Hi, I'd like us to do a benchtop UV-visible spectrophotometer for teaching labs and small water and food labs. They put a liquid in a cuvette, key in a wavelength and read the absorbance. What they can afford today handles one sample at a time. We'd sell about 2,000 a year, and it has to cost us no more than 900 euros to make.

It must cover 200 to 1000 nm, with a band of 3 nm or less and the wavelength right to 2 nm. It takes a blank and at least five samples at one loading, in standard cuvettes: 12.5 mm square, 45 high, light 15 above the base. They go in by hand with less than 3 N. Benches are crowded, so keep it within 520 wide and 480 deep without plugs, and it must open under a shelf 600 above the bench. One person carries it, so 12 kg at most. The sample lid should lift with under 5 N, stay open, and survive a 20 N shove. The lamp cover should survive a 20 N tug. The lab's own technician changes lamps with a screwdriver, and must not meet mains or UV light doing it.

Rooms run from 5 to 40 °C. People spill samples and wipe everything with 70% ethanol. Nothing you can touch may pass 60 °C. It runs on 100 to 240 V through an IEC C14 inlet, draws 150 W at most, and has to pass IEC 61010-1. Customers have chart recorders on BNC leads (1 V) and PCs on 9-pin serial, so we need a male DE-9. We assemble and calibrate here, with a small electronics bench. Outside we can call on the usual firms for castings, sheet metal, machining, mouldings, pressings, extrusions, springs, rubber, printing and finishing.

**Design reasoning**

## What the numbers ask for

Silicon sees from below 200 to 1100 nm, so one photodiode covers the range. No cheap steady lamp does, so there are two: deuterium (30 W) for the ultraviolet and halogen (20 W) for the rest.

The wavelength allowance of 2 nm governs the drive, and 40 °C rooms govern the cooling. The hand loads are 20 N on the lamp cover and on the open lid.

## Choices that set the layout

| Choice | Taken | Alternative | Why it loses |
|---|---|---|---|
| Beam | single, blank in the changer | double | needs a splitter and a second detector; the cost aim rules it out |
| Dispersion | one concave grating | flat grating and two mirrors | two more optics to buy, mount and align |
| Wavelength drive | stepper through a 12:1 toothed sector | stepper direct | 0.9°/16 = 0.056°, or 1.5 nm a step: rounding alone takes 0.7 of the 2 nm |
| Sample changer | carousel, 114 across | straight slide | six cells at a pitch of 17 need 102, plus 85 of travel, and a rail and rack |
| Optical bench | one black moulding | cast aluminium | needs trimming and blackening, and weighs about 1.7 times as much |
| Case | ABS, 3 thick, 3.5 kg/m² | steel, 1 thick, 7.8 kg/m² | heavier, and the sample well is hard to fold |

The console is at the front right, the sample well at the left and the lamps at the rear right, beside the way out for hot air. The fan and the supplies are at the rear left, and the mains inlet is near the middle of the back.

## Getting 2 nm out of a moulded gear

The grating has 1200 lines/mm, so the spacing is 833 nm. With 50° between the arms, the wavelength is 2 × 833 × cos 25° × sin t = 1510 sin t. 1000 nm lies at 41.5° and 1100 nm at 46.7°. The travel is -2 to 48°, so it includes zero order, which serves as home.

The arms are 125 long, which gives 833/125 = 6.7 nm/mm. Slits 0.3 wide then pass 2.0 nm. An arm of 75 would need slits of 0.18 for the same band, finer to cut and to align.

The sector is part of a 216-tooth wheel of module 0.5, against a pinion of 18. One sixteenth-step turns the grating 0.0047°, or 0.12 nm. A spring takes up backlash. Tooth error matters more: 0.05 at the pitch radius of 54 is 1.4 nm. Calibration on the deuterium lines removes the offset, not the error between them.

The grating also passes half the chosen wavelength. A second sector, geared 10:1, therefore carries four filter glasses and an open port. Between ports its wall shuts the beam for the dark reading.

Grating and source mirror stand on small sheet mounts. Three screws on wave washers tilt each by 1.5° either way, so the mouldings needn't be optically true.

## Two lamps, one slit

Both lamps stand still, and a concave mirror turns 36° to image either on the entrance slit. Moving the lamps would flex a high-voltage lead.

The lamps sit on a 2 mm aluminium plate held 4 above the plastic deck. The fan's air passes over the supplies, up through eight slots in the deck, under this plate, round a black lamp house and out of three vents in the cover. At an estimated 3.5 l/s, 100 W warms it by 100/(1.2 × 1005 × 0.0035) = 24 K.

The cover has three tongues and one screw. A rib on it presses a switch, so lifting the cover cuts both lamps. A thermal cut-out at 105 °C sits in the same line. The lamp room's wall keeps hands from the mains.

## Seven cells and a spill

Each pocket is 12.8 square, with its floor 15 below the beam. Cells stand 10 proud, to be gripped. A steel leaf, 0.4 × 7, pushes each cell against one wall. It is formed 1.5° beyond its drawn shape, so a cell bends it by 1 mm. At 3.2 N/mm and friction of 0.25 on two faces, the drag is 1.6 N.

The carousel sits on a hub on the stepper's shaft and lifts out for rinsing after one knurled nut. Spills in the chamber drain through a spout to the bench, and a dam 8 high guards the motor. A foam gasket seals the chamber to the shell.

## A lid that swings past balance

The lid swings on a 4 mm rod through four lugs. Its weight shuts it. It balances at 106° and rests at 117°. A rib under it dips 3 into the well and traps light.

## Pieces and how they're made

At 2,000 a year, moulds pay for the large shaped pieces. Sheet-metal pieces, except the cell springs, are laser cut, with no tool to buy.

| Pieces | Material | Process and what it asks |
|---|---|---|
| Base, top shell, sample lid, two blanks | ABS V0 | injection moulding: even walls, about 1° of draft, hollow bosses |
| Lamp cover | PC-ABS V0, for the hot air | the same, with a slide for the vents |
| Optical frame, two room lids, two sectors, mirror holder | PBT-GF30, black | injection moulding: ribs, pilot holes, reamed pivot seats |
| Carousel | acetal | injection moulding: beam windows lean 3° so the mould shuts on them |
| Lamp carrier, lamp house, optic mounts, brackets, connector plate, lens plates | aluminium 5052-H32 | laser, some bent: radius of about one thickness |
| Bottom and inlet plates | galvanised steel | laser, flat |
| Slits | stainless 304, 0.1 thick | laser, blackened |
| Cell springs, 14,000 a year | stainless 301 | stamping in a progressive die |
| Hub; nut and pivot pins; pinions | aluminium 6061; stainless 303; brass | turning; pinions also hobbed |
| Gasket; display pane | foam; PC | steel-rule die |
| Keypad membrane | PET | embossed hot, then cut |
| Three circuit boards | FR4 | machine placed |
| Hinge rod; backlash spring | stainless 301; 304 | cut wire; wound |

## Bought in

Lamps, grating, mirror, lenses, filters, photodiode, steppers, fan, display, switches, sockets and both power supplies are bought. The mains supply is enclosed and gives 12 V, so our own boards carry no mains.

## Order of assembly

1. Fit fan, sockets and supplies to the base.
2. Build the optical frame on the bench: motors, sectors, optics, lamps, detector.
3. Screw the frame into the base, plug in the main board from below and close the bottom plate.
4. Light the halogen lamp, set mirror and grating for the most signal, seal their screws and close the optics.
5. Drop in the inlet plate. Fit display, keypad and gasket to the shell, and screw it down from below.
6. Fit carousel, lid and lamp cover, then calibrate.

## Check against the brief

- **Width and depth:** met, 458 and 419, fan screws and rocker switch included.
- **Shelf at 600:** met; the lid's front corner swings up to 527.
- **12 kg:** to be weighed; estimated at 6 to 10.
- **200 to 1000 nm:** met by the travel; signal at 200 nm to be tested.
- **Band of 3 nm:** 2.0 by geometry; aberrations to be tested.
- **Wavelength to 2 nm:** to be tested. The moulded teeth are the risk; if they fail, the sector must be machined instead.
- **Blank and five samples:** met, seven places. With its motor off, the carousel rests on full steps, up to 0.3 off centre; the windows are 8.5 wide for a beam of about 7.
- **Cuvette under 3 N:** met, 1.6 N of drag as worked, and about 2.3 N while the cell's edge rides up the leaf's slope.
- **Lid under 5 N, stays open:** the lift is met, about 1.8 N. Staying open is missed: it rests 11° past balance, held by only about 0.35 N at its edge, so a knock can shut it, perhaps on a hand at the cells. It needs a catch at 117°, whose hold has to be worked out together with the load it puts on the lugs.
- **20 N shove on the open lid:** to be tested, above all at the hinge lugs. At the lid's edge, about 300 from the rod, the shove levers on a stop only about 15 from it: 20 × 300/15 = 400 N on the lugs. Their stress has to be worked out first, also for a shove at one corner.
- **20 N tug on the lamp cover:** missed at the cover's right edge. A pull straight over the screw gives 51 MPa in the bracket. At the edge, 168 from the screw, the cover levers on its left end, 48 beyond the screw: 20 × 216/48 = 90 N, or 230 MPa, past the sheet's yield. The bracket must be 3 thick: 230 × (2/3)² = 102 MPa. The shell's wall behind it then has to be tested under the same 90 N.
- **Lamp change:** switch and wall provide for it; the switch's cut-off height is to be tested. One hazard is open: with the cover off, a finger can press the plunger and power the lamps again. The switch needs a guard that only the cover's rib can enter.
- **60 °C:** missed round the vents by the sum, and to be tested elsewhere. In a 40 °C room, at the rated 100 W, the outgoing air could reach 64 °C, which is past the limit. The flow must rise to 5.5 l/s, through wider slots and vents or with a stronger, louder fan: 100/(1.2 × 1005 × 0.0055) = 15 K, so 55 °C.
- **Rooms from 5 to 40 °C:** to be tested at both ends, for wavelength, lamp starting and heat at the supplies.
- **Ethanol and spills:** to be tested, above all on ABS near screws.
- **100 to 240 V, 150 W:** met. The mains supply takes the whole range, and the instrument is rated at 100 W. Even the supply's full output of 102 W would take only about 120 W at 85% efficiency.
- **C14, BNC, DE-9:** met by the sockets; the recorder's 1 V is to be tested. **IEC 61010-1:** to be tested.
- **900 euros:** not costed; parts, tools and labour must be priced before release. Single beam, one grating, moulded gears and a moulded bench serve it.

I accept three other weaknesses. A single beam drifts with its lamp, so users must re-zero on the blank. The carousel's nut takes about nine turns. Realigning the optics means opening the case.

The model that follows doesn't have the changes to air flow, lid, bracket and lamp switch yet. All four hold up its release, and each must be tested once made.

design.py (build123d, millimetres) builds the pieces and their assembly, and ends with product, the parts list, where each made piece names the folder of its shop programs. Its other words: bodies: what moves as one, the first standing still; joins: how the copies of a body hold; joints: a tree, each at 0 in the pose drawn; holds_by: the pair that keeps a setting, or hand, or load; stops: copies that meet at the end of a range; couples: gears, screws, belts and cables; followers: pushed along until they touch; springs: their two ends; cables: drawn only; order: each copy with the way it comes from, and how far; show: about six seconds of the product at work; bends: pressed aside as the other moves; yearly: how many are made in a year; spec: the ratings, loads, sizes and flows of such a product. Part 1 of 3:

FILE: design.py
"""Benchtop single-beam UV-Vis spectrophotometer. The console faces -x, and the sample lid lies toward +y."""
from functools import cache
from math import acos, cos, degrees, radians, sin, tan

from build123d import *


# Case
WALL, DRAFT, EDGE, CORNER, GAP = 3, 1, 4, 5.5, 0.6
COVE, ROOT, RIB_ROOT = 2, 1.5, 1  # inside radii: behind the case's rounded edges, between walls, at ribs, bosses and thin walls
SHUT_OFF = 3  # the lean of faces on which the halves of a mould shut
HALF, REAR_HALF, BOW, REAR = 227.5, 222.5, 38, 369
FLOOR, BAND, PART, RAIL, TOP = 8, 37, 83, 105, 230  # levels: underside, plinth's top, seam, lamp cover's seat, crown
PLINTH, HEEL = 7, 338
SLOPE, CROWN_X, CROWN_R = 23, 240, 200
STEP_RIGHT, STEP_LEFT = 283, 329  # the crown ends at a wave between these
SHELF = [(265, 205), (296, 201), (327, 187), (348, 180.5), (375, 178.5)]
CHAMFER = [(HEEL - 0.5, -10), (HEEL, 14), (383, 78)]
SEAM, SPLIT, BAY_Y = 214, -4, -5.5  # console's rear edge, lid's right edge, lamp bay's left wall
TROUGH_X, TROUGH_HALF, TROUGH_FLOOR = 252, 203, [(212, 226.6), (232, 228.4), (262, 222.5)]
CASE_SCREWS = [(18, 195, 88), (18, -198, 132), (290, -200, 88), (352, 170, 162)]
FRONT_FEET, REAR_FOOT, RUBBER_FOOT = [(-30, 38, -240, -178), (-30, 52, 178, 240)], (303, 350, 198, 240), (341, -212)
CONNECTOR_BAY, LABEL_BAY = (-203, -58, 49.5), (49, 194, 79)  # from y, to y, ceiling
SCALLOPS, DIMPLES = (-200, -161, -147, -134, -114), [(-218.5, 40), (-28, 34)]  # along the connector bay's edge; y and z on the chamfer
BOTTOM_T, BOTTOM_OUTLINE = 1.5, [(138, -17), (138, -184), (300, -184), (300, -203), (HEEL + 2, -203), (HEEL + 2, -17)]
HATCH, BOTTOM_SCREWS, BOTTOM_STUD = (153, 296, -168, -32), [(145, -176), (145, -24), (304, -176), (288, -24)], (286, -100)
FLOOR_RIBS = [(74, 76, -212, 212), (134, 136, -212, 212), (135, 330, 9, 11), (225, 227, 10, 212)]
SPRUE_AT, SPRUE_HOLE, FLOOR_DRAIN, DRAIN = (175, 0), 7, (238, 110), (48, 150)
BLANK_Y, BLANK_W, BLANK_SCREW_X = -64, 100, -12
FAN_X, FAN_Z, FAN, FAN_PITCH, FAN_TAB = 295, 71, 80, 71.5, 113
INLET_Y, INLET_Z, INLET_X, INLET_PITCH = 13.5, 85, 373, 40
INLET_FRAME, INLET_WINDOW, INLET_TAB = (42, 136), (49, 123), (37, 132)
ROCKER_Y, ROCKER_Z, ROCKER_W, ROCKER_PLAY, ROCKER_THROW = -19, 2, 19.3, 0.1, 20
# In the switch, each pole's spring presses a plunger on its contact blade; past centre they throw the rocker's stem against the wall of its slot
STEM, TRUNNION, POLE_PITCH, POLE_SEAT = (4.6, 12), (2, 1.5), 12, 1.5  # width, length; diameter, length; the springs' seats lie this far above the pivot
POLE_SPRING, POLE_SPRING_L = (2.4, 0.3, 0.64, 11), 8  # outside, wire, N/mm, free length; fitted length
POLE_PLUNGER, BLADE, BLADE_TILT = (2.6, 8), (8.5, 4, 0.6), 15  # the plunger's round nose is greased
STUD, TAG, WASHER, CLINCH, INLET_STUDS, INLET_TABS = 4, 0.8, 0.5, 4.2, [(-21, 26), (21, 26)], [(-7, -20), (7, -20), (0, 18)]
PANEL_X, PANEL_Y, SOCKET_Z, BNC_Y, DSUB_Y, DSUB_PITCH = 333, -130, 34, -42, 4, 25
BNC, BNC_PITCH = 9.525, 25.4 / 32  # 3/8-32 UNEF
PANEL_T, PANEL_SCREWS, PANEL_STUD, SEAT = 1.5, [(-14, -60), (-14, 60)], (-14, 36), 17

# Lamp cover
TONGUES = [(296, -REAR_HALF, -90, 16), (REAR, -168, 0, 31), (REAR, -67, 0, 31)]  # x, y, facing, width
TONGUE_POCKET, TONGUE_WINDOW = [(3.5, 2.5), (-9.5, 15.5)], 3  # a pocket's bevelled side; the rear tongues show in a window this high
GROOVES, GROOVE_Y, GROOVE_PITCH = 13, -115, 15.6
VENTS = [(-185, 42, 205, 222.9), (-140, 42, 204.5, 222.5), (-95, 42, 204, 221.7)]  # y, width, sill, head
COVER_SCREW = (309, -54, 187)
STAY_T, STAY_W, STAY_PITCH, STAY_Z, COVER_NUT = 2, 28, 15, 167, 8.7  # the bracket that takes the screw
SWITCH_AT, PLUNGER = (340, -207, RAIL - WALL), 12  # lifting the cover by its switch's travel cuts both lamps off

# Sample lid and well
LID_WALL, LID_SEAT, LID_EDGE = 4, 86.5, [(20, 86.5), (22, 131), (195, 202), (SEAM, 207)]
HINGE_X, HINGE_Z, ROD, ROD_L, LID_OPEN = 238, 220, 4, 193, 117  # the rod lies free between the shell and a tab of the lamp cover
LUGS, LUG_W, LEAF_END, HINGE_FLOOR, KERB = (8, 39, 151, 179), 11, 187, 204, 4
KNUCKLES = [y + side * (LUG_W / 2 + 1.5 + play) for y, side, play in zip(LUGS, (1, -1, 1, -1), (0.4, 0.4, 1.2, 1.2))]
KNUCKLE_BORE, BRIDGE_W, LEAF_RIBS = ROD + 0.1, 5.8, range(55, 136, 20)
LEAF_START, LEAF_TIP = 12, (TROUGH_X, 223.5)  # the leaf's underside leaves the crown at this slope, and runs to this point
HUMP_Y, HUMP_R, HUMP_NOSE, HUMP_SLOPE = 108, 48, (55, 189.5), 14
SCOOP, SCOOP_R, SCOOP_ANGLE, LID_RING = 6.5, 200, 171, (20, 148)
BADGE = (30, 132, 212)  # recess for a label: top, from y, to y
WELL_INSET, WELL_X, WELL_Y = 22.5, 200, 7
NOTCH_X, NOTCH_W, NOTCH_Z = 147.5, 50, 127

# Keypad, measured up the slope
FILM, BOARD = 0.3, 1.6
KEYPAD_TOP, KEYPAD_Y, KEYPAD_INSET = 184, (-212, -19), 15
KEYS = [(-2.5 + 18 * row, -45 - 19 * column, 9, 15) for row in range(4) for column in range(3)]
KEYS += [(45, -125, 13, 21), (126, -191, 13, 19), (148, -191, 13, 19), (37, -162, 10, 17), (37, -194, 10, 17)]
KEY_RISE, RUN_KEY = 0.9, 12
DOME, KEY_TRAVEL, KEY_PLUG = 8.4, 0.45, (88, -109)
DISPLAY, WINDOW, DISPLAY_HOLES, DISPLAY_DEPTH = (147, -109), (33, 82), (55, 93), 11.6  # a 20 x 4 module, 98 x 60
PANE, PANE_LAP = 1.5, 3

# Optics: layout
DECK, BEAM, RIM, RIB, FINE = 56, 85, 99, 2.4, 0.5
GRATING_AT, ARM, ENTRANCE = Vector(152, -188), 125, 40  # 1200 lines/mm, 50 degrees between the arms: 1100 nm at 46.7 degrees
SLIT = (0.3, 3)  # 6.6 nm/mm: a band of 2 nm
MIRROR_U, LAMP_ARM, LAMP_ANGLE, OPTIC = 75, 50, 36, (6, 25)
MIRROR_SWING = (-3, LAMP_ANGLE + 3)  # past each lamp, so that the motor can seek the brightest aim
PORT = 1.45  # from a wall's middle to the plate bonded on it
MASK_U, LENS_Y, CHAMBER_X, CHAMBER_Y = -40, -14, 197.5, (38, 172)
# All stops lie before the sample. From 200 to 1100 nm the beam is within 7 x 9 at the cuvette, 18 across at the second lens, and all on the diode's 5.8 square
PLATE, WIDE_PLATE, PLATE_H = (18, 8), (28, 19), 27  # width, hole
MODULE, PINION, BACKLASH, MESH_PLAY, GEAR_Z, GEAR_W, HUB_Z = 0.5, 18, 0.18, 0.1, 61, 3, (57, 69)
GRATING_GEAR = (216, 140, (-2, 48))  # teeth, way to the pinion, travel; 0.9 degrees / 16 / 12 = 0.005 a step
FILTER_GEAR = (180, 120, (-40, 40))
FILTER_AT, FILTER_R, FILTER_PITCH, FILTER_EDGE = GRATING_AT + (0, 68), 36, 20, 37
SPRING_PEG, SPRING_POST, SPRING_Z = (17, 245), GRATING_AT + (50, -17), 67.5
MOTOR, MOTOR_PITCH, MOTOR_L, SHAFT = 35, 26, 28, 5  # NEMA 14
SHAFT_FLAT, SHAFT_END = 4, 18  # above the motor's face
# Three screws draw each optic's mount down on wave washers: 0.2 either way tilts it by 1.5 degrees or rolls it by 0.7
MOUNT_T, MOUNT_SEAT, MOUNT_GAP, MOUNT_SCREWS, MOUNT_WINDOW = 1.5, 65, 0.7, [(2, -17), (2, 17), (17, 0)], (13, 72)
MOUNT_FOOT, HOLDER_EDGE = [(-2.5, -21.5), (6.5, -21.5), (21.5, -4.5), (21.5, 4.5), (6.5, 21.5), (-2.5, 21.5)], 104
# The fan's air, about 3.5 l/s, rises through the deck into the walled lamp room, under the carrier and round the house
LAMP_ROOM, AIR_SLOTS, AIR_SLOT, AIR_GAP = (212, 358.5, -168, BAY_Y), (*range(-40, 15, 9), 41), (5, 47, 4), 4
CARRIER_T, CARRIER_HOLES, CARRIER_STUD, CUT_OUT_AT = 2, [(14, -56), (14, 48), (64, -43), (64, 34)], (28, 52), (27, -60)
D2_PITCH, D2_SPIGOT, SOCKET_PITCH, SOCKET_HOLE, FLANGE, CONNECTOR, CONNECTOR_PITCH = 38, 10, 24, 12, 2, (8, 18), 30
HOOD_U, HOOD_V, HOOD_H, HOOD_T, HOOD_FOOT, HOOD_NOTCH = (9, 92), (-50, 42), 59, 2, (40, 65, 17), (-35, 7)
FRAME_SCREWS = [(57, -195), (57, 15), (210, 165), (262, -180), (226, -20), (305, -17), (63, 185)]
FRAME_SPRUE = (192, -20)  # drilled out, clear of the rooms
OPTICS_SCREWS = [(82, -203), (82, -76), (223, -159), (128, -3), (186.5, 199)]
DETECTOR_Y, DETECTOR_SIZE, DETECTOR_PITCH, DETECTOR_FOOT, DETECTOR_PLUG = 212, (54, 26), 45, (12, -22), (13.5, -8)
PINION_W, PINION_BORE, PIVOT, FOIL, GASKET = 8, SHAFT + 0.03, (6, 4), 0.1, 4.8  # the gasket is squeezed to 3
GROMMET = (11, 6.4)  # its hole passes a four-way JST PH plug
PIVOT_PROFILE = [(3.4, -9), (4.03, -8), (4.03, 0), (5.4, 0), (5.97, 0.5), (5.97, 12.2), (9, 12.2), (9, 14.2)]
SPRING = (5, 0.4, 40, 26)

# Carousel: a cuvette 12.5 x 12.5 x 45 in each pocket, the beam 15 above its floor
CELLS, CELL_AT, POCKET, CELL_FLOOR, CAROUSEL_R, DISC = 7, (17, -39), 12.8, BEAM - 15, 57, 2.5
CAROUSEL_AT = Vector(GRATING_AT.X - CELL_AT[0], 104)
RELIEF, GUTTER, CELL_SEAT, BEAM_WINDOW = 0.7, 0.6, 8, (8.5, BEAM + 9)  # the cuvette's edges stand clear of the pocket's radii
GRIP, DAM = (27, 10), (54.6, 8)  # the collar under the nut; the dam, inboard of the pockets
HUB_D, HUB_NECK, HUB_BORE, HUB_FOOT, SPIGOT, DRIVE_PIN, SET_SCREW_Z = 25, (18, 10), 5.02, 60, 10, 9, 66
HUB_STEP = DECK - WALL + SHAFT_END - HUB_FOOT  # the bore's shoulder stands on the shaft's end
DRIVE_SEAT, INDEX_SEAT, INDEX_Z = 2.97, 2.48, 62.7  # for pins of 3 and 2.5
# Set down off its drive pin, the carousel stands above the stud's tip, and the nut can't start
HUB_PROFILE = [(4.6, 63.5), (6, 62.8), (6, 56), (4.6, 56), (4.6, 54), (SPIGOT - 0.9, 54), (SPIGOT - 0.1, 53.4), (SPIGOT - 0.1, 42.5), (HUB_D, 42.5)]
NUT_PROFILE = [(21, 0), (22, 0.5), (22, 3), (25, 3), (26, 3.5), (26, 12), (24, 13)]  # the rim is knurled, and drawn plain
LEAF, LEAF_W, LEAF_R, LEAF_SCREW = 0.4, 7, 2.4, 14.5
LEAF_PATH = [(19, LEAF / 2), (8.3, LEAF / 2), (5.6, -15.5), (7.6, -20)]
LEAF_FREE = 1.5  # degrees that a free leaf stands further in than drawn; a cuvette bends it by 1 in all

# Electrics
MAIN_AT, MAIN_SIZE, MAIN_HOLES, MAIN_Z = (216, -100), (120, 130), (108, 118), FLOOR - BOTTOM_T + 10
PLUGS = {"grating": (-53, -39), "filter": (-53, -13), "mirror": (-53, 13), "index": (-53, 26), "changer": (-53, 39), "detector": (-36, 58), "fan": (-20, 58), "strike": (-8, 58),
         "supply": (38, 56), "halogen": (52, 22), "serial": (53, -22), "recorder": (53, -42), "home": (-38, -58), "keypad": (-12, -58), "display": (18, -58)}
SUPPLY_AT, SUPPLY, D2_SUPPLY_AT, D2_SUPPLY, SUPPLY_HOLES = (313, 115), (30, 129, 97), (268, 115), (36, 120, 80), (-32.5, 44.5)
SUPPLY_Z = FLOOR + WALL + 4


def polar(r, angle):
    return Vector(r * cos(radians(angle)), r * sin(radians(angle)))


def point(place, *at):
    return tuple((place * Pos(*at)).position)


def grid(at, pitch):
    return [(at[0] + i * pitch[0] / 2, at[1] + j * pitch[1] / 2) for i in (-1, 1) for j in (-1, 1)]


CONSOLE = Pos(0, 0, TOP - CROWN_R + CROWN_R / cos(radians(SLOPE)) - CROWN_X * tan(radians(SLOPE))) * Rot(0, -SLOPE, 0)
FAN_SEAT = Pos(FAN_X, HALF - WALL, PART) * Rot(-90 - DRAFT, 0, 0) * Pos(0, PART - FAN_Z)
SIDE = Pos(NOTCH_X, HALF, PART) * Rot(90 + DRAFT, 0, 0)
INLET = Pos(INLET_X, INLET_Y, INLET_Z) * Plane.YZ.location
ROCKER, STEM_LEAN = INLET * Pos(0, ROCKER_Y, ROCKER_Z), Rot(ROCKER_THROW / 2, 0, 0)
POLES = [Pos(s * POLE_PITCH / 2, 0) for s in (-1, 1)]
POLE_BORES = [at * STEM_LEAN * Pos(0, 0, POLE_SEAT) * Rot(180, 0, 0) for at in POLES]  # at the springs' seats, z toward the blades
NOSE_ARM = POLE_SPRING_L + POLE_PLUNGER[1] - POLE_PLUNGER[0] / 2 - POLE_SEAT  # from the pivot to the centre of a plunger's nose
BLADE_DEPTH = (polar(NOSE_ARM, ROCKER_THROW / 2 + BLADE_TILT).X + POLE_PLUNGER[0] / 2) / cos(radians(BLADE_TILT))
POLE_LIFT = NOSE_ARM + POLE_PLUNGER[0] / 2 - BLADE_DEPTH
STEM_SLOT = 2 * point(STEM_LEAN, 0, STEM[0] / 2, -STEM[1])[1]
SOCKETS = Pos(PANEL_X, PANEL_Y, SOCKET_Z) * Plane.YZ.location
SOURCE = Pos(GRATING_AT + polar(ARM, ENTRANCE)) * Pos(0, 0, DECK) * Rot(0, 0, ENTRANCE)  # under the entrance slit, x toward the mirror
CARRIER = SOURCE * Pos(0, 0, AIR_GAP + CARRIER_T)
D2_LAMP, HALOGEN = (CARRIER * Pos(polar(LAMP_ARM, 180 + a) + (MIRROR_U, 0)) for a in (LAMP_ANGLE, -LAMP_ANGLE))
CUT_OUT, LAMP_CONNECTOR, SWITCH = CARRIER * Pos(*CUT_OUT_AT), Pos(336, -30, DECK), Pos(*SWITCH_AT)
STAY = Pos(COVER_SCREW[0], BAY_Y, RAIL) * Rot(-FINE, 0, 0) * Pos(0, 0, STAY_Z - RAIL) * Rot(-90, 0, 0)  # on the lamp bay's wall, z into it
STAY_SCREWS = [STAY * Pos(s * STAY_PITCH / 2, 0) for s in (-1, 1)]
MIRROR = SOURCE * Pos(MIRROR_U, 0, -DECK) * Rot(0, 0, 180 - LAMP_ANGLE / 2)
ZERO_ORDER = Rot(0, 0, (90 + ENTRANCE) / 2)
MOUNTS = [Pos(GRATING_AT) * ZERO_ORDER, MIRROR]
TILT_SCREWS = [at * Pos(*p, MOUNT_SEAT) for at in MOUNTS for p in MOUNT_SCREWS]
BEAM_X, EXIT_Y = GRATING_AT.X, GRATING_AT.Y + ARM + PORT
SLIT_PORTS = [SOURCE * Pos(PORT, 0, -DECK) * Rot(0, 0, 180), Pos(BEAM_X, EXIT_Y) * Rot(0, 0, -90)]
LENS_PORTS = [*(Pos(BEAM_X, y) * Rot(0, 0, -90) for y in (LENS_Y, CHAMBER_Y[0])), SOURCE * Pos(MASK_U, 0, -DECK) * Rot(0, 0, 180)]  # lens, window, the grating's mask
DETECTOR_PORT = Pos(BEAM_X, CHAMBER_Y[1]) * Rot(0, 0, 90)
FILTER_PORTS = [Rot(0, 0, 90 + FILTER_PITCH * k) * Pos(FILTER_R, 0) * Rot(0, 0, 180) for k in range(-2, 3)]
ON_PORT = Pos(PORT, 0, BEAM) * Plane.YZ.location
PINIONS = [at + polar(MODULE * (gear[0] + PINION) / 2 + MESH_PLAY, gear[1]) for at, gear in ((GRATING_AT, GRATING_GEAR), (FILTER_AT, FILTER_GEAR))]
MOTORS = [Pos(at.X, at.Y, DECK - WALL) * Rot(0, 0, turn) for at, turn in zip([*PINIONS, MIRROR.position, CAROUSEL_AT], (-45, -45, ENTRANCE + 45, 0))]
MOTOR_SCREWS = [m * Pos(s * MOTOR_PITCH / 2, s * MOTOR_PITCH / 2, WALL + 1) for m in MOTORS for s in (-1, 1)]
SENSORS = [Pos(GRATING_AT) * Rot(0, 0, GRATING_GEAR[1] - GRATING_GEAR[2][1] - 6) * Pos(30, -9, DECK),  # sees the sector's edge at zero order
           Pos(CAROUSEL_AT) * Rot(0, 0, -90) * Pos(0, -HUB_NECK[0] / 2 - 13.2, DECK)]  # sees the hub's index pin
DETECTOR = Pos(BEAM_X, DETECTOR_Y, BEAM) * Rot(90, 0, 0)
HOOD_HOLES = [(sum(HOOD_FOOT[:2]) / 2, v) for v in (HOOD_V[0] - 10.5, HOOD_V[1] + 10.5)]
CARRIER_SCREWS = [CARRIER * Pos(*p) for p in CARRIER_HOLES]
DECK_SCREWS = [*(at * Pos(0, 0, 2) for at in SENSORS), *(LAMP_CONNECTOR * Pos(0, s * CONNECTOR_PITCH / 2, FLANGE) for s in (-1, 1)),
               *(Pos(BEAM_X + s * DETECTOR_FOOT[0], DETECTOR_Y + DETECTOR_FOOT[1], DECK + 1) for s in (-1, 1)), *CARRIER_SCREWS]
LAMP_SCREWS = [*(at * Pos(s * pitch / 2, 0) for at, pitch in ((D2_LAMP, D2_PITCH), (HALOGEN, SOCKET_PITCH)) for s in (-1, 1)), *(CARRIER * Pos(*p) for p in HOOD_HOLES)]
WIRE_HOLES = [SENSORS[0] * Pos(9, -2) * Rot(0, 0, 90), Pos(CAROUSEL_AT) * Pos(0, -22.3, DECK), Pos(BEAM_X + 36, CHAMBER_Y[1] + 12, DECK) * Rot(0, 0, 90)]
LEAD_HOLES = [SOURCE * Pos(25, -79), SOURCE * Pos(28, 68)]  # for the cut-out's leads and the carrier's earth
EARTHS = [*((INLET * Pos(*at, -1) * Rot(180, 0, 0), 1, tags) for at, tags in zip(INLET_STUDS, (1, 4))),  # the face round each earth stud, its sheet's thickness, its tags
          (Pos(PANEL_X, PANEL_Y, SEAT + PANEL_T) * Pos(*PANEL_STUD), PANEL_T, 2), (CARRIER * Pos(*CARRIER_STUD), CARRIER_T, 1), (Pos(*BOTTOM_STUD, FLOOR), BOTTOM_T, 1)]
POCKETS = [Rot(0, 0, 360 * k / CELLS) * Pos(*CELL_AT) for k in range(CELLS)]

# Rooms of the optical frame, on the middles of their walls
SLIT_WALL, MASK_WALL = ([(at.X - (y - at.Y) * tan(radians(ENTRANCE)), y) for y in ends]
                        for at, ends in ((SLIT_PORTS[0].position, (-135, EXIT_Y)), (LENS_PORTS[2].position, (-175, -113))))
PARTITION = [*MASK_WALL, (MASK_WALL[1][0], EXIT_Y)]
ANTECHAMBER = SLIT_WALL + PARTITION[::-1]  # keeps the white light that would miss the grating
MONOCHROMATOR = [(70, -215), (222, -215), *PARTITION, (70, EXIT_Y)]
TUNNEL_X = (116, 167)
CHAMBER = [(30, CHAMBER_Y[0]), (TUNNEL_X[1], CHAMBER_Y[0]), (TUNNEL_X[1], 10), (CHAMBER_X, 10), (CHAMBER_X, CHAMBER_Y[1]), (30, CHAMBER_Y[1])]
DETECTOR_ROOM = (120.5, CHAMBER_X, CHAMBER_Y[1], DETECTOR_Y + 4)
DECK_OUTLINE = [(24, 5), (48, 5), (48, -219), (240, -219), (286, -172), (360.5, -172), (360.5, -3), (218, -3), (218, 180), (204, 180), (204, 220), (116, 220), (116, 178), (75, 178), (75, 194), (51, 194), (51, 178), (24, 178)]

# Sheet pieces, along the middles of their thickness
PANEL_PATH, PANEL_W = [(-22, PANEL_T / 2), (-PANEL_T / 2, PANEL_T / 2), (-PANEL_T / 2, 33)], 150
BRACKET_PATH, BRACKET_W = [(-28, 0.5), (-0.5, 0.5), (-0.5, 41)], 56
MOUNT_Z, STAY_TOP = MOUNT_SEAT + MOUNT_GAP, COVER_SCREW[2] - WALL
MOUNT_PATH = [(0, MOUNT_Z + MOUNT_T / 2), *((-OPTIC[0] - MOUNT_T / 2, z) for z in (MOUNT_Z + MOUNT_T / 2, BEAM + OPTIC[1] / 2))]
STAY_PATH = [(COVER_SCREW[1] - 12, STAY_TOP - STAY_T / 2), *((BAY_Y - STAY_T / 2 + (z - RAIL) * tan(radians(FINE)), z) for z in (STAY_TOP - STAY_T / 2, STAY_Z - 9))]
MID, HOOD_RELIEF, HOOD_GAP = HOOD_T / 2, 2 * HOOD_T + 1, 0.5
HOOD_SKIRTS = [(HOOD_U[0], HOOD_FOOT[0] - HOOD_T), (HOOD_FOOT[1] + HOOD_T, HOOD_U[1])]
HOOD_PATH = [(HOOD_V[0] - HOOD_FOOT[2], MID), (HOOD_V[0] + MID, MID), (HOOD_V[0] + MID, HOOD_H - MID),
             (HOOD_V[1] - MID, HOOD_H - MID), (HOOD_V[1] - MID, MID), (HOOD_V[1] + HOOD_FOOT[2], MID)]
HOOD_ENDS = [(HOOD_U[0] + MID, HOOD_GAP), (HOOD_U[0] + MID, HOOD_H - MID), (HOOD_U[1] - MID, HOOD_H - MID), (HOOD_U[1] - MID, HOOD_GAP)]
HOOD_SLOTS, HOOD_SLOT, HOOD_APERTURE = [(sum(HOOD_U) / 2 + 9 * k, 16) for k in range(-3, 4)], (4, 12), 8
ARC = BEAM - DECK - AIR_GAP - CARRIER_T
INLET_PLATE, INLET_CUTOUT, DSUB_CUTOUT = (56.4, -39.3, 46.9), (28.4, 58.4), (19.6, 11.2)


# Outlines and features

def outline(points, r=0):
    wire = Wire.make_polygon(points)
    face = Face(wire.fillet_2d(r, wire.vertices()) if r > 0 else wire)
    return face if face.normal_at().Z > 0 else outline(points[::-1], r)


def rect(x0, x1, y0, y1, r=0, grow=0):
    return outline([(x0 - grow, y0 - grow), (x1 + grow, y0 - grow), (x1 + grow, y1 + grow), (x0 - grow, y1 + grow)], r and r + grow)


def patch(x, y, length, width, r=0, grow=0):
    return rect(x - length / 2, x + length / 2, y - width / 2, y + width / 2, r, grow)


def disc(d, x=0, y=0):
    return Face(Wire.make_circle(d / 2, Plane((x, y, 0))))


def wedge(r, start, end):
    rim = Edge.make_three_point_arc(polar(r, start), polar(r, (start + end) / 2), polar(r, end))
    return Face(Wire([Edge.make_line((0, 0), rim @ 0), rim, Edge.make_line(rim @ 1, (0, 0))]))


def grown(face, by):
    return Face(face.face().outer_wire().offset_2d(by, Kind.INTERSECTION)) if by else face


def drafted(face, z0, z1, draft=DRAFT):
    """The outline drawn from level z0 to z1, narrowing on the way by the draft."""
    solid = Solid.extrude(face.face().moved(Pos(0, 0, z0)), (0, 0, z1 - z0))
    sides = [f for f in solid.faces() if abs(f.normal_at().Z) < 0.5]
    return solid.draft(sides, Plane((0, 0, z0), z_dir=(0, 0, z1 - z0)), draft) if draft else solid


def pad(face, z0, z1, draft=0):
    add(drafted(face, z0, z1, draft))


def pocket(face, z0, z1, draft=0):
    add(drafted(face, z0, z1, draft), mode=Mode.SUBTRACT)


def inside_corners(width):
    """The sharp inside edges that are this long, and whose two faces are this wide."""
    sides = {}
    for face in faces():
        for edge in face.edges().filter_by(lambda e: e.length > width):
            normal = face.normal_at(edge @ 0.5)
            sides.setdefault(edge, []).append((face, normal, normal.cross(edge % 0.5)))
    hollow = [edge for edge, pair in sides.items() if pair[0][1].dot(pair[-1][2]) > 0.75]
    return ShapeList(e for e in hollow if all(face.distance_to(e @ 0.5 + way * k) < k / 15 for face, _, way in sides[e] for k in (width / 2, width)))


def across(face, y0=-260, y1=260):
    """An outline in x and z, drawn along y."""
    return Solid.extrude(face.face().moved(Pos(0, y0) * Plane.XZ.location), (0, y1 - y0, 0))


def under(edges):
    """All that lies under a line in x and z."""
    a, b = edges[0] @ 0, edges[-1] @ 1
    return Face(Wire([*edges, *Wire.make_polygon([b, (b.X, 0), (a.X, 0), a], close=False).edges()]))


def strip(path, y0, y1, thickness=1, radius=1):
    """Sheet bent along a path in x and z."""
    with BuildSketch() as section:
        with BuildLine():
            FilletPolyline(*path, radius=radius + thickness / 2)
        trace(line_width=thickness)
    return across(section.sketch, y0, y1)


# The case's skins; t is the depth under the outside

@cache
def plan(t, scooped=False):
    with BuildSketch() as s:
        with BuildLine():
            front = ThreePointArc((0, HALF), (-BOW, 0), (0, -HALF))
            right = Line(front @ 1, (STEP_RIGHT, -HALF))
            hollow = TangentArc(right @ 1, ((STEP_RIGHT + STEP_LEFT) / 2, 0), tangent=(0, 1))
            full = TangentArc(hollow @ 1, (STEP_LEFT, HALF), tangent=hollow % 1)
            Line(full @ 1, front @ 0)
        make_face()
        if scooped:  # fingers reach under the lid's edge here
            centre = front.arc_center + polar(front.radius + SCOOP_R - SCOOP, SCOOP_ANGLE)
            add(disc(2 * SCOOP_R, centre.X, centre.Y).rotate(Axis(centre, (0, 0, 1)), 180), mode=Mode.SUBTRACT)
            fillet(s.vertices().filter_by_position(Axis.X, -BOW, -1), SCOOP_R / 2)
    return grown(s.face(), -t)


def plinth(t):
    return plan(t).moved(Pos(PLINTH, 0))


@cache
def crown(t, scooped=True, leaf=False):
    """Under the lid's leaf, a tighter arc follows the trough."""
    centre, r = Vector(CROWN_X, TOP - CROWN_R), CROWN_R - t
    arc = Edge.make_three_point_arc(*(centre + polar(r, 90 + a) for a in (SLOPE, SLOPE - 5, LEAF_START if leaf else -30)))
    tail = [Edge.make_tangent_arc(arc @ 1, arc % 1, LEAF_TIP)] if leaf else []
    with BuildPart() as p:
        pad(plan(t, scooped), PART, TOP + 5, DRAFT)
        add(across(under([Edge.make_line(arc @ 0 - polar(250, SLOPE), arc @ 0), arc, *tail])), mode=Mode.INTERSECT)
        fillet([e for e in p.edges() if e.center().Z > PART + 1 and not (abs(e.center().Y) < TROUGH_HALF and abs((e % 0.5).Z) > 0.9)], max(EDGE - t, COVE))
    return p.part


def trough(t):
    floor = Edge.make_three_point_arc(*((x, z - t) for x, z in TROUGH_FLOOR))
    with BuildPart() as p:
        with BuildSketch() as s:
            add(rect(SEAM + 3, TROUGH_X, -TROUGH_HALF, TROUGH_HALF, grow=t))
            fillet(s.vertices().group_by(Axis.X)[0], 20 + t)
            fillet(s.vertices().group_by(Axis.X)[-1], 12 + t)
        pad(s.face(), TOP + 1, TOP - 15, 5)
        add(across(under([floor])), mode=Mode.SUBTRACT)
    return p.part


@cache
def shelf(t):
    return across(under([Edge.make_spline([Vector(x, z - 1.05 * t) for x, z in SHELF])]))


@cache
def hull(t):
    with BuildPart() as p:
        pad(rect(SHELF[0][0] + 1, REAR, -REAR_HALF, REAR_HALF, CORNER + 0.7 * t, -t), PART, 210, DRAFT)
        add(shelf(t), mode=Mode.INTERSECT)
        fillet(p.faces().sort_by(Axis.Z)[-1].edges(), max(WALL - t, COVE))
        add(crown(t))
        add(trough(t), mode=Mode.SUBTRACT)
    return p.part


def inlet_frame(t, depth=22):
    return patch(INLET_X + 4 - depth / 2, INLET_Y, depth, 66, grow=-t)


def lid_profile(t):
    return across(grown(outline([(-90, LID_SEAT - 5), (LID_EDGE[0][0] - 0.2, LID_SEAT - 5), *LID_EDGE[1:], (SEAM + 0.6, TOP + 50), (-90, TOP + 50)]), t), -300, 300)


def lid_zone(t):
    """The part of the case that the lid covers, grown by t."""
    with BuildPart() as p:
        add(lid_profile(t))
        add(drafted(rect(-70, 300, SPLIT - t, 250), LID_SEAT - max(t, 0), TOP + 20, -FINE), mode=Mode.INTERSECT)
    return p.part


def well(t):
    return grown(plan(WELL_INSET) & rect(-60, WELL_X, WELL_Y, HALF), t)


def keypad(grow=0):
    return grown(plan(KEYPAD_INSET) & rect(-60, KEYPAD_TOP, *KEYPAD_Y), grow)


def notch(grow):
    x, z = NOTCH_W / 2 + grow, NOTCH_Z - PART - grow
    return outline([(-x, z), (x, z), (x + 2, z + 115), (-x - 2, z + 115)], 8 + grow)


@cache
def shell_skin(t):
    with BuildPart() as p:
        add(hull(t))
        pocket(rect(SEAM, 400, -260, BAY_Y, grow=t), RAIL - t, TOP + 5, -FINE)  # lamp bay
        pad(inlet_frame(t), PART, INLET_FRAME[1] - t, DRAFT)
        for x, y, facing, width in TONGUES:
            with Locations(Pos(x, y) * Rot(0, 0, facing)):
                side = [(out, width / 2 + beside) for out, beside in TONGUE_POCKET]
                pad(grown(outline(side + [(out, -beside) for out, beside in side[::-1]]), -t), PART, RAIL - t, DRAFT)
        add(lid_zone(t) - crown(t + LID_WALL + GAP), mode=Mode.SUBTRACT)
        pocket(grown(rect(WELL_X - 2, TROUGH_X - 0.2, -20, LEAF_END + 1) - rect(0, SEAM - 3, -30, 0), t), HINGE_FLOOR - t, TOP + 5, -DRAFT)
        pocket(well(t), RAIL - t, TOP + 5, -DRAFT)
        pad(rect(128, WELL_X + 8, 180, 213, grow=-t), RAIL - 5, 120 - t, 2)  # hump over the detector
        pad(rect(WELL_X - 4, WELL_X + 8, -1, 68, grow=-t), RAIL - 5, 150 - t, DRAFT)
        with Locations(SIDE):
            pocket(notch(1.4 * t), -5, 28)
        add(Solid.extrude(keypad(0.7 + t).moved(CONSOLE * Pos(-0.4 - 0.4 * t, 0, -BOARD - FILM - t)), (0, 0, 12)), mode=Mode.SUBTRACT)
    return p.part


@cache
def base_skin(t):
    with BuildPart() as p:
        pad(plinth(t) & rect(-60, STEP_RIGHT - 20, t - REAR_HALF, REAR_HALF - t), PART, t, DRAFT)
        pad(rect(200, REAR, -REAR_HALF, REAR_HALF, CORNER, -t), PART, t, DRAFT)
        add(across(grown(outline([*CHAMFER, (400, -10)]), t)), mode=Mode.SUBTRACT)
        pocket(rect(-60, 400, -230, 230) - [rect(*foot, grow=-t) for foot in (*FRONT_FEET, REAR_FOOT)], -1, FLOOR + t, 3)
        pad(plan(t, True), PART, BAND + t, DRAFT)
        pad(patch(FAN_X, HALF - 10, FAN + 10, 20, grow=-t), PART, FAN_Z - FAN / 2 - 4 + t, DRAFT)
        fillet([e for e in p.edges() if abs((e % 0.5).Z) > 0.9 and abs(e.center().Y) > HALF - 1 - t and e.length > 40 and e.center().X < FAN_X], max(EDGE - t, COVE))
        pad(inlet_frame(t, 36), PART, INLET_FRAME[0] + t, DRAFT)
        for y0, y1, ceiling in (CONNECTOR_BAY, LABEL_BAY):
            pocket(rect(HEEL - 1.5, 400, y0, y1, grow=t), -1, ceiling + t, DRAFT)
        add(drafted(patch(-20, BLANK_Y, 60, BLANK_W, grow=t), -1, BAND - 0.5 + t) - drafted(plinth(2.5 + t), PART, -2), mode=Mode.SUBTRACT)
        for x, y, z in CASE_SCREWS + [(*at, DECK - WALL) for at in FRAME_SCREWS] + [(*DRAIN, DECK - 2 * WALL)]:  # hollow pillars
            pocket(disc(8.6 + 2 * t, x, y), z - WALL + t, -1, -DRAFT)
        for at in supply_screws():  # pads keep the supplies off a wet floor
            pocket(patch(*at, 20, 10, 2, t), SUPPLY_Z - WALL + t, -1, -3)
    return p.part


def pillars(t):
    return [drafted(disc(8.6 + 2 * t, x, y), z - WALL + t, PART, -DRAFT) for x, y, z in CASE_SCREWS]


def inlet_window(k):
    return drafted(patch(INLET_X + 6, INLET_Y, 18, 53), PART + 4 - 8 * k, INLET_WINDOW[k], 2.5)


def socket_window():
    return drafted(patch(HEEL + 44, PANEL_Y, 100, 138), SOCKET_Z - 11, SOCKET_Z + 12, 0)


def heel_slot():
    return drafted(patch(HEEL + 18, RUBBER_FOOT[1], 15, 6, 2.9), FLOOR, 60, FINE)


def fan_notch():
    return drafted(patch(FAN_X, HALF, FAN + 8, 30), PART - 4, FAN_TAB + GAP, 2.5)


def tongue_windows():
    return [drafted(patch(x + 2, y, 8, width), PART, PART + TONGUE_WINDOW, 3) for x, y, _, width in TONGUES[1:]]


def hinge_slot(way, half, y):
    """A seat for the hinge rod across a lug, open upward (1) or downward (-1)."""
    return across(outline([(HINGE_X + x, HINGE_Z + way * z) for x, z in ((-half, -2.1), (half, -2.1), (half + 0.1, 7), (-half - 0.1, 7))], 2), y - 7, y + 7)


def lug_middle(y):
    return drafted(patch(HINGE_X, y, 10, BRIDGE_W), HINGE_Z - 8, HINGE_Z + 8, SHUT_OFF)


def hinge_cradles():
    return [cradle for y in LUGS for cradle in (hinge_slot(1, 2.1, y) - lug_middle(y)).solids()]


def hinge_bridges():
    return [hinge_slot(-1, 2.4, y) & lug_middle(y) for y in LUGS]


def hinge_windows():
    return [drafted(patch(HINGE_X + 1, y, 8, LUG_W + 1), HINGE_Z + 0.1, HINGE_FLOOR - 6, -3) for y in LUGS]


def inlet_seat(k):
    """The lower (0) or upper (1) half of the inlet's window, with its tab and two ribs behind the plate."""
    z, inward = INLET_FRAME[k], 1 - 2 * k
    add(inlet_window(k), mode=Mode.SUBTRACT)
    pad(patch(INLET_X + 3.3, INLET_Y, 2.4, 14), INLET_WINDOW[k], INLET_TAB[k], DRAFT)
    for side in (-1, 1):
        pad(patch(INLET_X - 2.2, INLET_Y + side * 27, 2.2, 8), z + 2 * inward, z + 16 * inward, FINE)


def make_base(drilled=True):
    with BuildPart() as p:
        add(base_skin(0))
        fillet(inside_corners(2 * WALL).filter_by_position(Axis.Y, *CONNECTOR_BAY[:2]).filter_by_position(Axis.X, PANEL_X, REAR), ROOT)
        add(base_skin(WALL), mode=Mode.SUBTRACT)
        add(pillars(WALL))
        add(pillars(0), mode=Mode.SUBTRACT)
        fillet(inside_corners(2 * WALL).filter_by(lambda e: abs(e.center().Z - BAND) > 0.1), ROOT)
        for run in seam_lip(WALL / 2 - 0.15, WALL + 1, 0):
            pocket(run, PART, PART - 2.8)
        # Fan grille, on a tab that rises into the shell; the fan blows in
        rise = (FAN_TAB - PART) * tan(radians(DRAFT))
        add(Solid.make_loft([patch(FAN_X, HALF - WALL / 2, FAN + w, WALL - 2 * lean).outer_wire().moved(Pos(0, 0, z))
                             for w, lean, z in ((6.4, 0, PART), (3.8, rise, FAN_TAB))], ruled=True))
        with BuildSketch(Plane(FAN_SEAT)):
            with GridLocations(6.6, 43, 11, 2):
                Rectangle(3.6, 40)
            Circle(FAN / 2 - 2, mode=Mode.INTERSECT)
            with Locations((-FAN_PITCH / 2, FAN_PITCH / 2), (FAN_PITCH / 2, FAN_PITCH / 2)):
                Circle(2.65)
        extrude(amount=WALL + 1, mode=Mode.SUBTRACT)
        # Rear openings
        inlet_seat(0)
        add(socket_window(), mode=Mode.SUBTRACT)
        add(heel_slot(), mode=Mode.SUBTRACT)
        # Seat of the rubber foot, and the gusset beside it
        add(drafted(disc(11, *RUBBER_FOOT), 28, FLOOR) - base_skin(WALL / 2))
        add(drafted(disc(5, *RUBBER_FOOT), FLOOR, 28) - base_skin(0), mode=Mode.SUBTRACT)
        add(drafted(rect(300, HEEL - 4, 1.4 - REAR_HALF, 3.8 - REAR_HALF), FLOOR + 1, 0) & across(outline([(305, FLOOR + 1), (332, 1), (HEEL, 1), (HEEL, FLOOR + 1)])))
        with Locations(*((362.5, y) for y in SCALLOPS)):
            pocket(disc(5), CONNECTOR_BAY[2] - 1, CONNECTOR_BAY[2] + 0.8, 20)
        (x0, z0), (x1, z1) = CHAMFER[1:]
        with Locations(*(Plane((x0 + (z - z0) * (x1 - x0) / (z1 - z0), y, z), z_dir=(z1 - z0, 0, x0 - x1)) for y, z in DIMPLES)):
            pocket(disc(5), 0.1, -0.5, 60)
        # Ribs, the hatch of the main board, screw holes and drains; the sprue is drilled out
        for rib in FLOOR_RIBS:
            pad(rect(*rib), FLOOR + WALL, FLOOR + 4 * WALL, DRAFT)
        pocket(rect(*HATCH, 3), FLOOR, FLOOR + WALL)
        with Locations(*CASE_SCREWS, *((*at, DECK - WALL) for at in FRAME_SCREWS)):
            pocket(disc(4.2), 0, -WALL)
        for d, at, top in ((4, FLOOR_DRAIN, FLOOR + WALL), (8.6, DRAIN, DECK - 2 * WALL)):
            pocket(disc(d, *at), top, top - WALL - ROOT)
        if drilled:
            pocket(disc(SPRUE_HOLE, *SPRUE_AT), FLOOR, FLOOR + WALL)
        # Bosses and seats for the electrics
        bosses = [(PANEL_X + x, PANEL_Y + y) for x, y in PANEL_SCREWS] + BOTTOM_SCREWS + [(BLANK_SCREW_X, BLANK_Y)]
        with Locations(*bosses):
            pad(disc(6.6), FLOOR + 1, SEAT, DRAFT)
            pocket(disc(2.3), SEAT, FLOOR)
        with Locations(*supply_screws()):
            pocket(disc(3.6), FLOOR, SEAT)
        fillet(inside_corners(1.5 * WALL).filter_by_position(Axis.Z, FLOOR + WALL - 0.1, SEAT), RIB_ROOT)
    return p.part


def supply_screws():
    return [(x, y + hole) for x, y in (SUPPLY_AT, D2_SUPPLY_AT) for hole in SUPPLY_HOLES]


def seam_lip(t0, t1, short):
    """Runs of the lip that sets the shell on the base"""
    return ((plan(t0, True) - plan(t1, True)) & rect(-60, 240 - short, -HALF, HALF)).faces() + [rect(REAR - t1, REAR - t0, -144 + short, -91 - short)]

def make_top_shell(drilled=True):
    with BuildPart() as p:
        add(shell_skin(0))
        add(shell_skin(WALL), mode=Mode.SUBTRACT)
        fillet(inside_corners(2 * WALL), ROOT)
        for run in seam_lip(WALL / 2 + 0.15, WALL, 1):
            pad(run, PART, PART - 2.4)
        add([fan_notch(), *tongue_windows()], mode=Mode.SUBTRACT)
        inlet_seat(1)
        # Groove for the side blank
        groove = drafted(patch(NOTCH_X, HALF - 11.75, 80, 2.6), NOTCH_Z - 6, TOP, -DRAFT)
        add(drafted(notch(2), 0, 20, 0).moved(SIDE) & groove, mode=Mode.SUBTRACT)
        # Openings over the chamber and the lamps, slots for the cover's tongues
        pocket(grown(outline(CHAMBER), -3.5), RAIL - WALL, RAIL)
        pad(grown(outline(CHAMBER), -2) - grown(outline(CHAMBER), -3.5), RAIL - WALL, RIM - 2.5, DRAFT)  # a lip leads spills past the gasket
        pocket(disc(9.8, *SWITCH_AT[:2]), RAIL - WALL, RAIL)
        pocket(rect(SEAM + 4, 359, -165, BAY_Y - 3, 3) - inlet_frame(-2), RAIL - WALL, RAIL)
        for x, y, facing, width in TONGUES:
            with Locations(Pos(x, y) * Rot(0, 0, facing)):
                pocket(patch(-1.9, 0, 3.6, width), RAIL - WALL - ROOT, RAIL)
        pocket(rect(SEAM, SEAM + WALL, -HALF, -REAR_HALF), RAIL, RAIL + WALL, -FINE)  # a square seat for the cover's corner
        # Hinge lugs, each with a gusset, two cradles and a bridge over a window in the floor.
        # Kerbs round the windows and toward the lamps send spills forward into the well
        stem = outline([(HINGE_X + x, z) for x, z in ((-7.6, HINGE_FLOOR - 1), (-3.2, HINGE_FLOOR - 1), (-2.4, HINGE_Z), (-2, HINGE_Z + 3.6), (-6, HINGE_Z + 1))])
        gusset = outline([(WELL_X + 3, HINGE_FLOOR - 1), (HINGE_X - 5, HINGE_FLOOR - 1), (HINGE_X - 5, HINGE_Z)])
        for kerb in (rect(SEAM - 4, TROUGH_X + 1, SPLIT, SPLIT + WALL), *(patch(HINGE_X + 1, y, 14, LUG_W + 8) for y in LUGS)):
            pad(kerb, HINGE_FLOOR, HINGE_FLOOR + KERB, DRAFT)
        add(hinge_windows(), mode=Mode.SUBTRACT)
        for side, width in ((stem + disc(8.4, HINGE_X, HINGE_Z), LUG_W), (gusset, WALL)):
            add([drafted(patch(HINGE_X, y, 80, width), HINGE_Z + 5, HINGE_FLOOR - 1, -FINE) & across(side) for y in LUGS])
        add(hinge_cradles() + hinge_bridges(), mode=Mode.SUBTRACT)
        # Openings and bosses under the keypad
        for face in (patch(*DISPLAY, 45.2, 99), patch(*KEY_PLUG, 20, 34)):
            add(Solid.extrude(face.moved(CONSOLE * Pos(-2, 0, -DISPLAY_DEPTH)), (0, 0, 14)), mode=Mode.SUBTRACT)
        bosses = [point(CONSOLE, *at, 3.3 - DISPLAY_DEPTH) for at in grid(DISPLAY, DISPLAY_HOLES)]
        add([drafted(disc(7.7, x, y), z + 8, z - 8, FINE) & drafted(keypad(), -DISPLAY_DEPTH, -4, 0).moved(CONSOLE) for x, y, z in bosses])
        if drilled:
            with Locations(CONSOLE), Locations(*grid(DISPLAY, DISPLAY_HOLES)):
                Hole(1.15, DISPLAY_DEPTH + 1)
            with Locations(*STAY_SCREWS):
                pocket(disc(3.4), -1, WALL + 1)
        # Bosses of the case screws
        add([drafted(disc(7.4, x, y), z, z + 22, -FINE) & shell_skin(WALL / 2) for x, y, z in CASE_SCREWS])
        with Locations(*CASE_SCREWS):
            pocket(disc(2.9), 0, 13, FINE)
        fillet(inside_corners(1.5 * WALL).filter_by(lambda e: e.is_closed or abs(e.center().Z - HINGE_FLOOR) < 0.1 and e.length > 20), RIB_ROOT)
    return p.part


@cache
def lid_skin(t):
    with BuildPart() as p:
        with BuildSketch(Plane(Pos(HUMP_NOSE[0], HUMP_Y, HUMP_NOSE[1]) * Rot(0, 90 - HUMP_SLOPE, 0) * Pos(HUMP_R, 0, -40))):
            Circle(HUMP_R - t)
        extrude(amount=185)
        add(drafted(disc(260 - 2.3 * t, HUMP_NOSE[0] + 100, HUMP_Y), 138, TOP, 30), mode=Mode.INTERSECT)
        fillet(p.edges().filter_by(lambda e: e.geom_type == GeomType.BSPLINE and e.bounding_box().max.Z > 180), 6 - t)
        add(crown(t, False) - trough(t) if t < LID_WALL else crown(t, False, leaf=True))
        fillet(p.edges(Select.NEW), COVE + t)  # the hump's foot
    return p.part


def lid_reach():
    with BuildPart() as p:
        add(lid_zone(-GAP))
        pocket(rect(SEAM - 1.6, 300, -20, 260), HINGE_Z - 20, 300, -FINE)  # room to swing
        pad(rect(SEAM - 5, TROUGH_X - 5, SPLIT, LEAF_END), HINGE_Z, TOP + 5, DRAFT)
        pocket(rect(-80, 300, -20, SPLIT + GAP), 0, 300)
    return p.part


def make_sample_lid(drilled=True):
    with BuildPart() as p:
        add(lid_skin(0))
        add(lid_skin(LID_WALL), mode=Mode.SUBTRACT)
        add(lid_reach(), mode=Mode.INTERSECT)
        with Locations(CONSOLE):
            pocket(plan(KEYPAD_INSET) & rect(-60, *BADGE), 1, -0.5, 25)
        # Deep ribs at the well's sides and rear, with the knuckles and ribs behind them, carry a push on the open lid
        sides = [drafted(rect(60, WELL_X - 0.5, y - 1, y + 1), 145, TOP, -FINE) for y in (WELL_Y + 1.9, HALF - WELL_INSET - 1.9)]
        add([(rib & crown(WALL / 2)) - crown(LID_WALL + 15) for rib in sides])
        ribs = [(rect(WELL_X - 2.2, WELL_X + 0.2, WELL_Y + 1.5, HALF - WELL_INSET - 1.5), HINGE_FLOOR - 4)]
        ribs += [(rect(WELL_X - 1, HINGE_X + 6, y - 1.5, y + 1.5), HINGE_Z - 5.5) for y in KNUCKLES]
        ribs += [(rect(WELL_X - 1, HINGE_X - 4, y - 1, y + 1), HINGE_Z - 5.5) for y in LEAF_RIBS]
        add([drafted(rib, z, TOP, -FINE) & lid_skin(WALL / 2) for rib, z in ribs])
        fillet(inside_corners(ROOT), RIB_ROOT)
        # A rib that dips into the well and traps light, and a ring inside it
        for rib in (well(-1) - well(-2.8), disc(14, *LID_RING) - disc(10.4, *LID_RING)):
            add((drafted(rib, TOP, RAIL, 0) & crown(WALL / 2)) - crown(LID_WALL + GAP + WALL))
        if drilled:
            add(across(disc(KNUCKLE_BORE, HINGE_X, HINGE_Z)), mode=Mode.SUBTRACT)
    return p.part


def vents():
    """Each vent is a recess in the crown's rear face, open over a baffle."""
    cuts = []
    for y, width, sill, head in VENTS:
        for low, depth in ((sill, 4.3), (head - 9, 7.5)):
            way_out = drafted(rect(y - width / 2, y + width / 2, low, head), STEP_RIGHT - 12, STEP_RIGHT + 12, -DRAFT).moved(Plane.YZ.location)
            cuts.append(way_out - drafted(plan(depth), PART, TOP))
    return cuts


@cache
def cover_skin(t):
    with BuildPart() as p:
        add(hull(t))
        pocket(disc(19 + 2 * t, *COVER_SCREW[:2]), COVER_SCREW[2] - t, 203, -2)
    return p.part


def vent_baffle():
    (first, width, _, _), (last, _, sill, _) = VENTS[0], VENTS[-1]
    block = drafted(rect(STEP_RIGHT - 20, STEP_RIGHT + 12, first - width / 2, last + width / 2, grow=2), sill - 2, TOP, -DRAFT)
    return (block & crown(1)) - drafted(plan(6.3), PART, TOP)


def cover_notch():
    return drafted(inlet_frame(-2.5), RAIL - 1, INLET_FRAME[1] + 1, 2.5)


def make_lamp_cover():
    with BuildPart() as p:
        add(cover_skin(0))
        add(cover_skin(WALL), mode=Mode.SUBTRACT)
        add(drafted(rect(SEAM + GAP, 400, -260, BAY_Y - GAP), RAIL, TOP + 5, 0), mode=Mode.INTERSECT)
        fillet(inside_corners(2 * WALL), ROOT)
        add(vent_baffle())
        pad(patch(HINGE_X, BAY_Y - GAP - 1.3, 12, 2.4), HINGE_Z + 6, HINGE_Z - 5, FINE)  # keeps the hinge rod in
        add([cover_notch(), *vents()], mode=Mode.SUBTRACT)
        pocket(disc(7.5, *COVER_SCREW[:2]), COVER_SCREW[2], STAY_TOP)
        x, y, z = SWITCH_AT
        add(drafted(rect(x - 0.7, x + 0.7, -REAR_HALF, y + 4), z + PLUNGER, 200, -FINE) & cover_skin(WALL / 2))  # presses the switch
        fillet(inside_corners(2.5 * WALL), RIB_ROOT)
        with BuildPart(mode=Mode.SUBTRACT):
            with Locations((0, GROOVE_Y)), GridLocations(0, GROOVE_PITCH, 1, GROOVES):
                pad(rect(270, 361, -2.5, 2.5, 2.4), 170, 210)
            add([shelf(1), drafted(plan(-1), PART, TOP)], mode=Mode.SUBTRACT)
        for x, y, facing, width in TONGUES:
            with Locations(Pos(x, y) * Rot(0, 0, facing)):
                pad(patch(-1.9, 0, 2.9, width - 0.8), RAIL, PART + 1.5, DRAFT)
    return p.part


def side_blank_face(grow=-0.7, rise=-GAP):
    edge = [(x - NOTCH_X, z - PART + rise) for x, z in LID_EDGE[1:3]]
    return notch(grow) & outline([*edge, (edge[1][0], 0), (edge[0][0], 0)])


def make_side_blank():
    """Fills the notch that tubes of an accessory would pass."""
    with BuildPart() as p:
        pad(side_blank_face(), 0, 10, -DRAFT)
        pad(side_blank_face(1.7, 15).moved(Pos(0, -0.3)) & rect(-NOTCH_W, NOTCH_W, 0, 122), 10, 12)
        pocket(grown(side_blank_face(), -2), 2, 12, -DRAFT)
        fillet(inside_corners(2 * WALL), RIB_ROOT)
    return p.part


def make_front_blank():
    with BuildPart() as p:
        pad(plinth(0.8) & rect(-60, BLANK_SCREW_X + 7, BLANK_Y - BLANK_W / 2 + 0.9, BLANK_Y + BLANK_W / 2 - 0.9), FLOOR - 2, BAND - 1, FINE)
        pocket(plinth(2.9), BAND, FLOOR, FINE)
        fillet(inside_corners(WALL), RIB_ROOT)
        pocket(disc(3.4, BLANK_SCREW_X, BLANK_Y), 0, FLOOR)
    return p.part


def key_face(key):
    return patch(*key, key[2] / 2 - 0.1)


def make_keypad_membrane():
    with BuildPart() as p:
        pad(keypad(), 0, FILM)
        for key in KEYS:
            pad(key_face(key), FILM, FILM + KEY_RISE, 45)
            pocket(key_face(key), 0, KEY_RISE, 45)
        pocket(patch(*DISPLAY, *WINDOW, 1), 0, FILM)
    return p.part


# Optical bench

def rooms():
    return [outline(ANTECHAMBER), outline(MONOCHROMATOR), rect(*TUNNEL_X, EXIT_Y, LENS_Y), rect(*TUNNEL_X, LENS_Y, CHAMBER_Y[0]), outline(CHAMBER), rect(*DETECTOR_ROOM)]


def fused(faces):
    return (faces[0] + faces[1:]).face()


def sector_edges(gear):
    teeth, mesh, (back, on) = gear
    return mesh - on - 6, mesh - back + 6


def stop_posts():
    """Middles of the posts, 4 across, that end the travel of grating, filters and mirror."""
    swings = [(GRATING_AT, 45, *map(sum, zip(sector_edges(GRATING_GEAR), GRATING_GEAR[2]))),
              (FILTER_AT, 34, FILTER_EDGE + FILTER_GEAR[2][0], sector_edges(FILTER_GEAR)[1] + FILTER_GEAR[2][1]),
              (MIRROR.position, 18, *(MIRROR.orientation.Z + side * HOLDER_EDGE + end for side, end in zip((-1, 1), MIRROR_SWING)))]
    return [at + polar(r, a) + polar(2, a + side) for at, r, first, last in swings for a, side in ((first, -90), (last, 90))]


def port(width, sill):
    """A notch for the beam in a wall, and a sill for the plate that covers it."""
    pocket(patch(0, 0, 6, width), BEAM - max(6, width / 2), RIM + 1, -DRAFT)
    pad(rect(0, PORT + 1.5, -1, 1), BEAM - sill[0], sill[1], -FINE)


def plate_seat(width, hole):
    """A port with two ribs that centre its plate."""
    port(hole + 2, (PLATE_H / 2, DECK))
    with GridLocations(0, width + 2.1, 1, 2):
        pad(rect(0, PORT + 1.5, -0.8, 0.8), BEAM + 6, DECK, -FINE)


def in_plan(places):
    return [(at.position.X, at.position.Y) for at in places]


def grommet_face(grow=0):
    return patch(0, 0, *GROMMET, 3.1, grow)
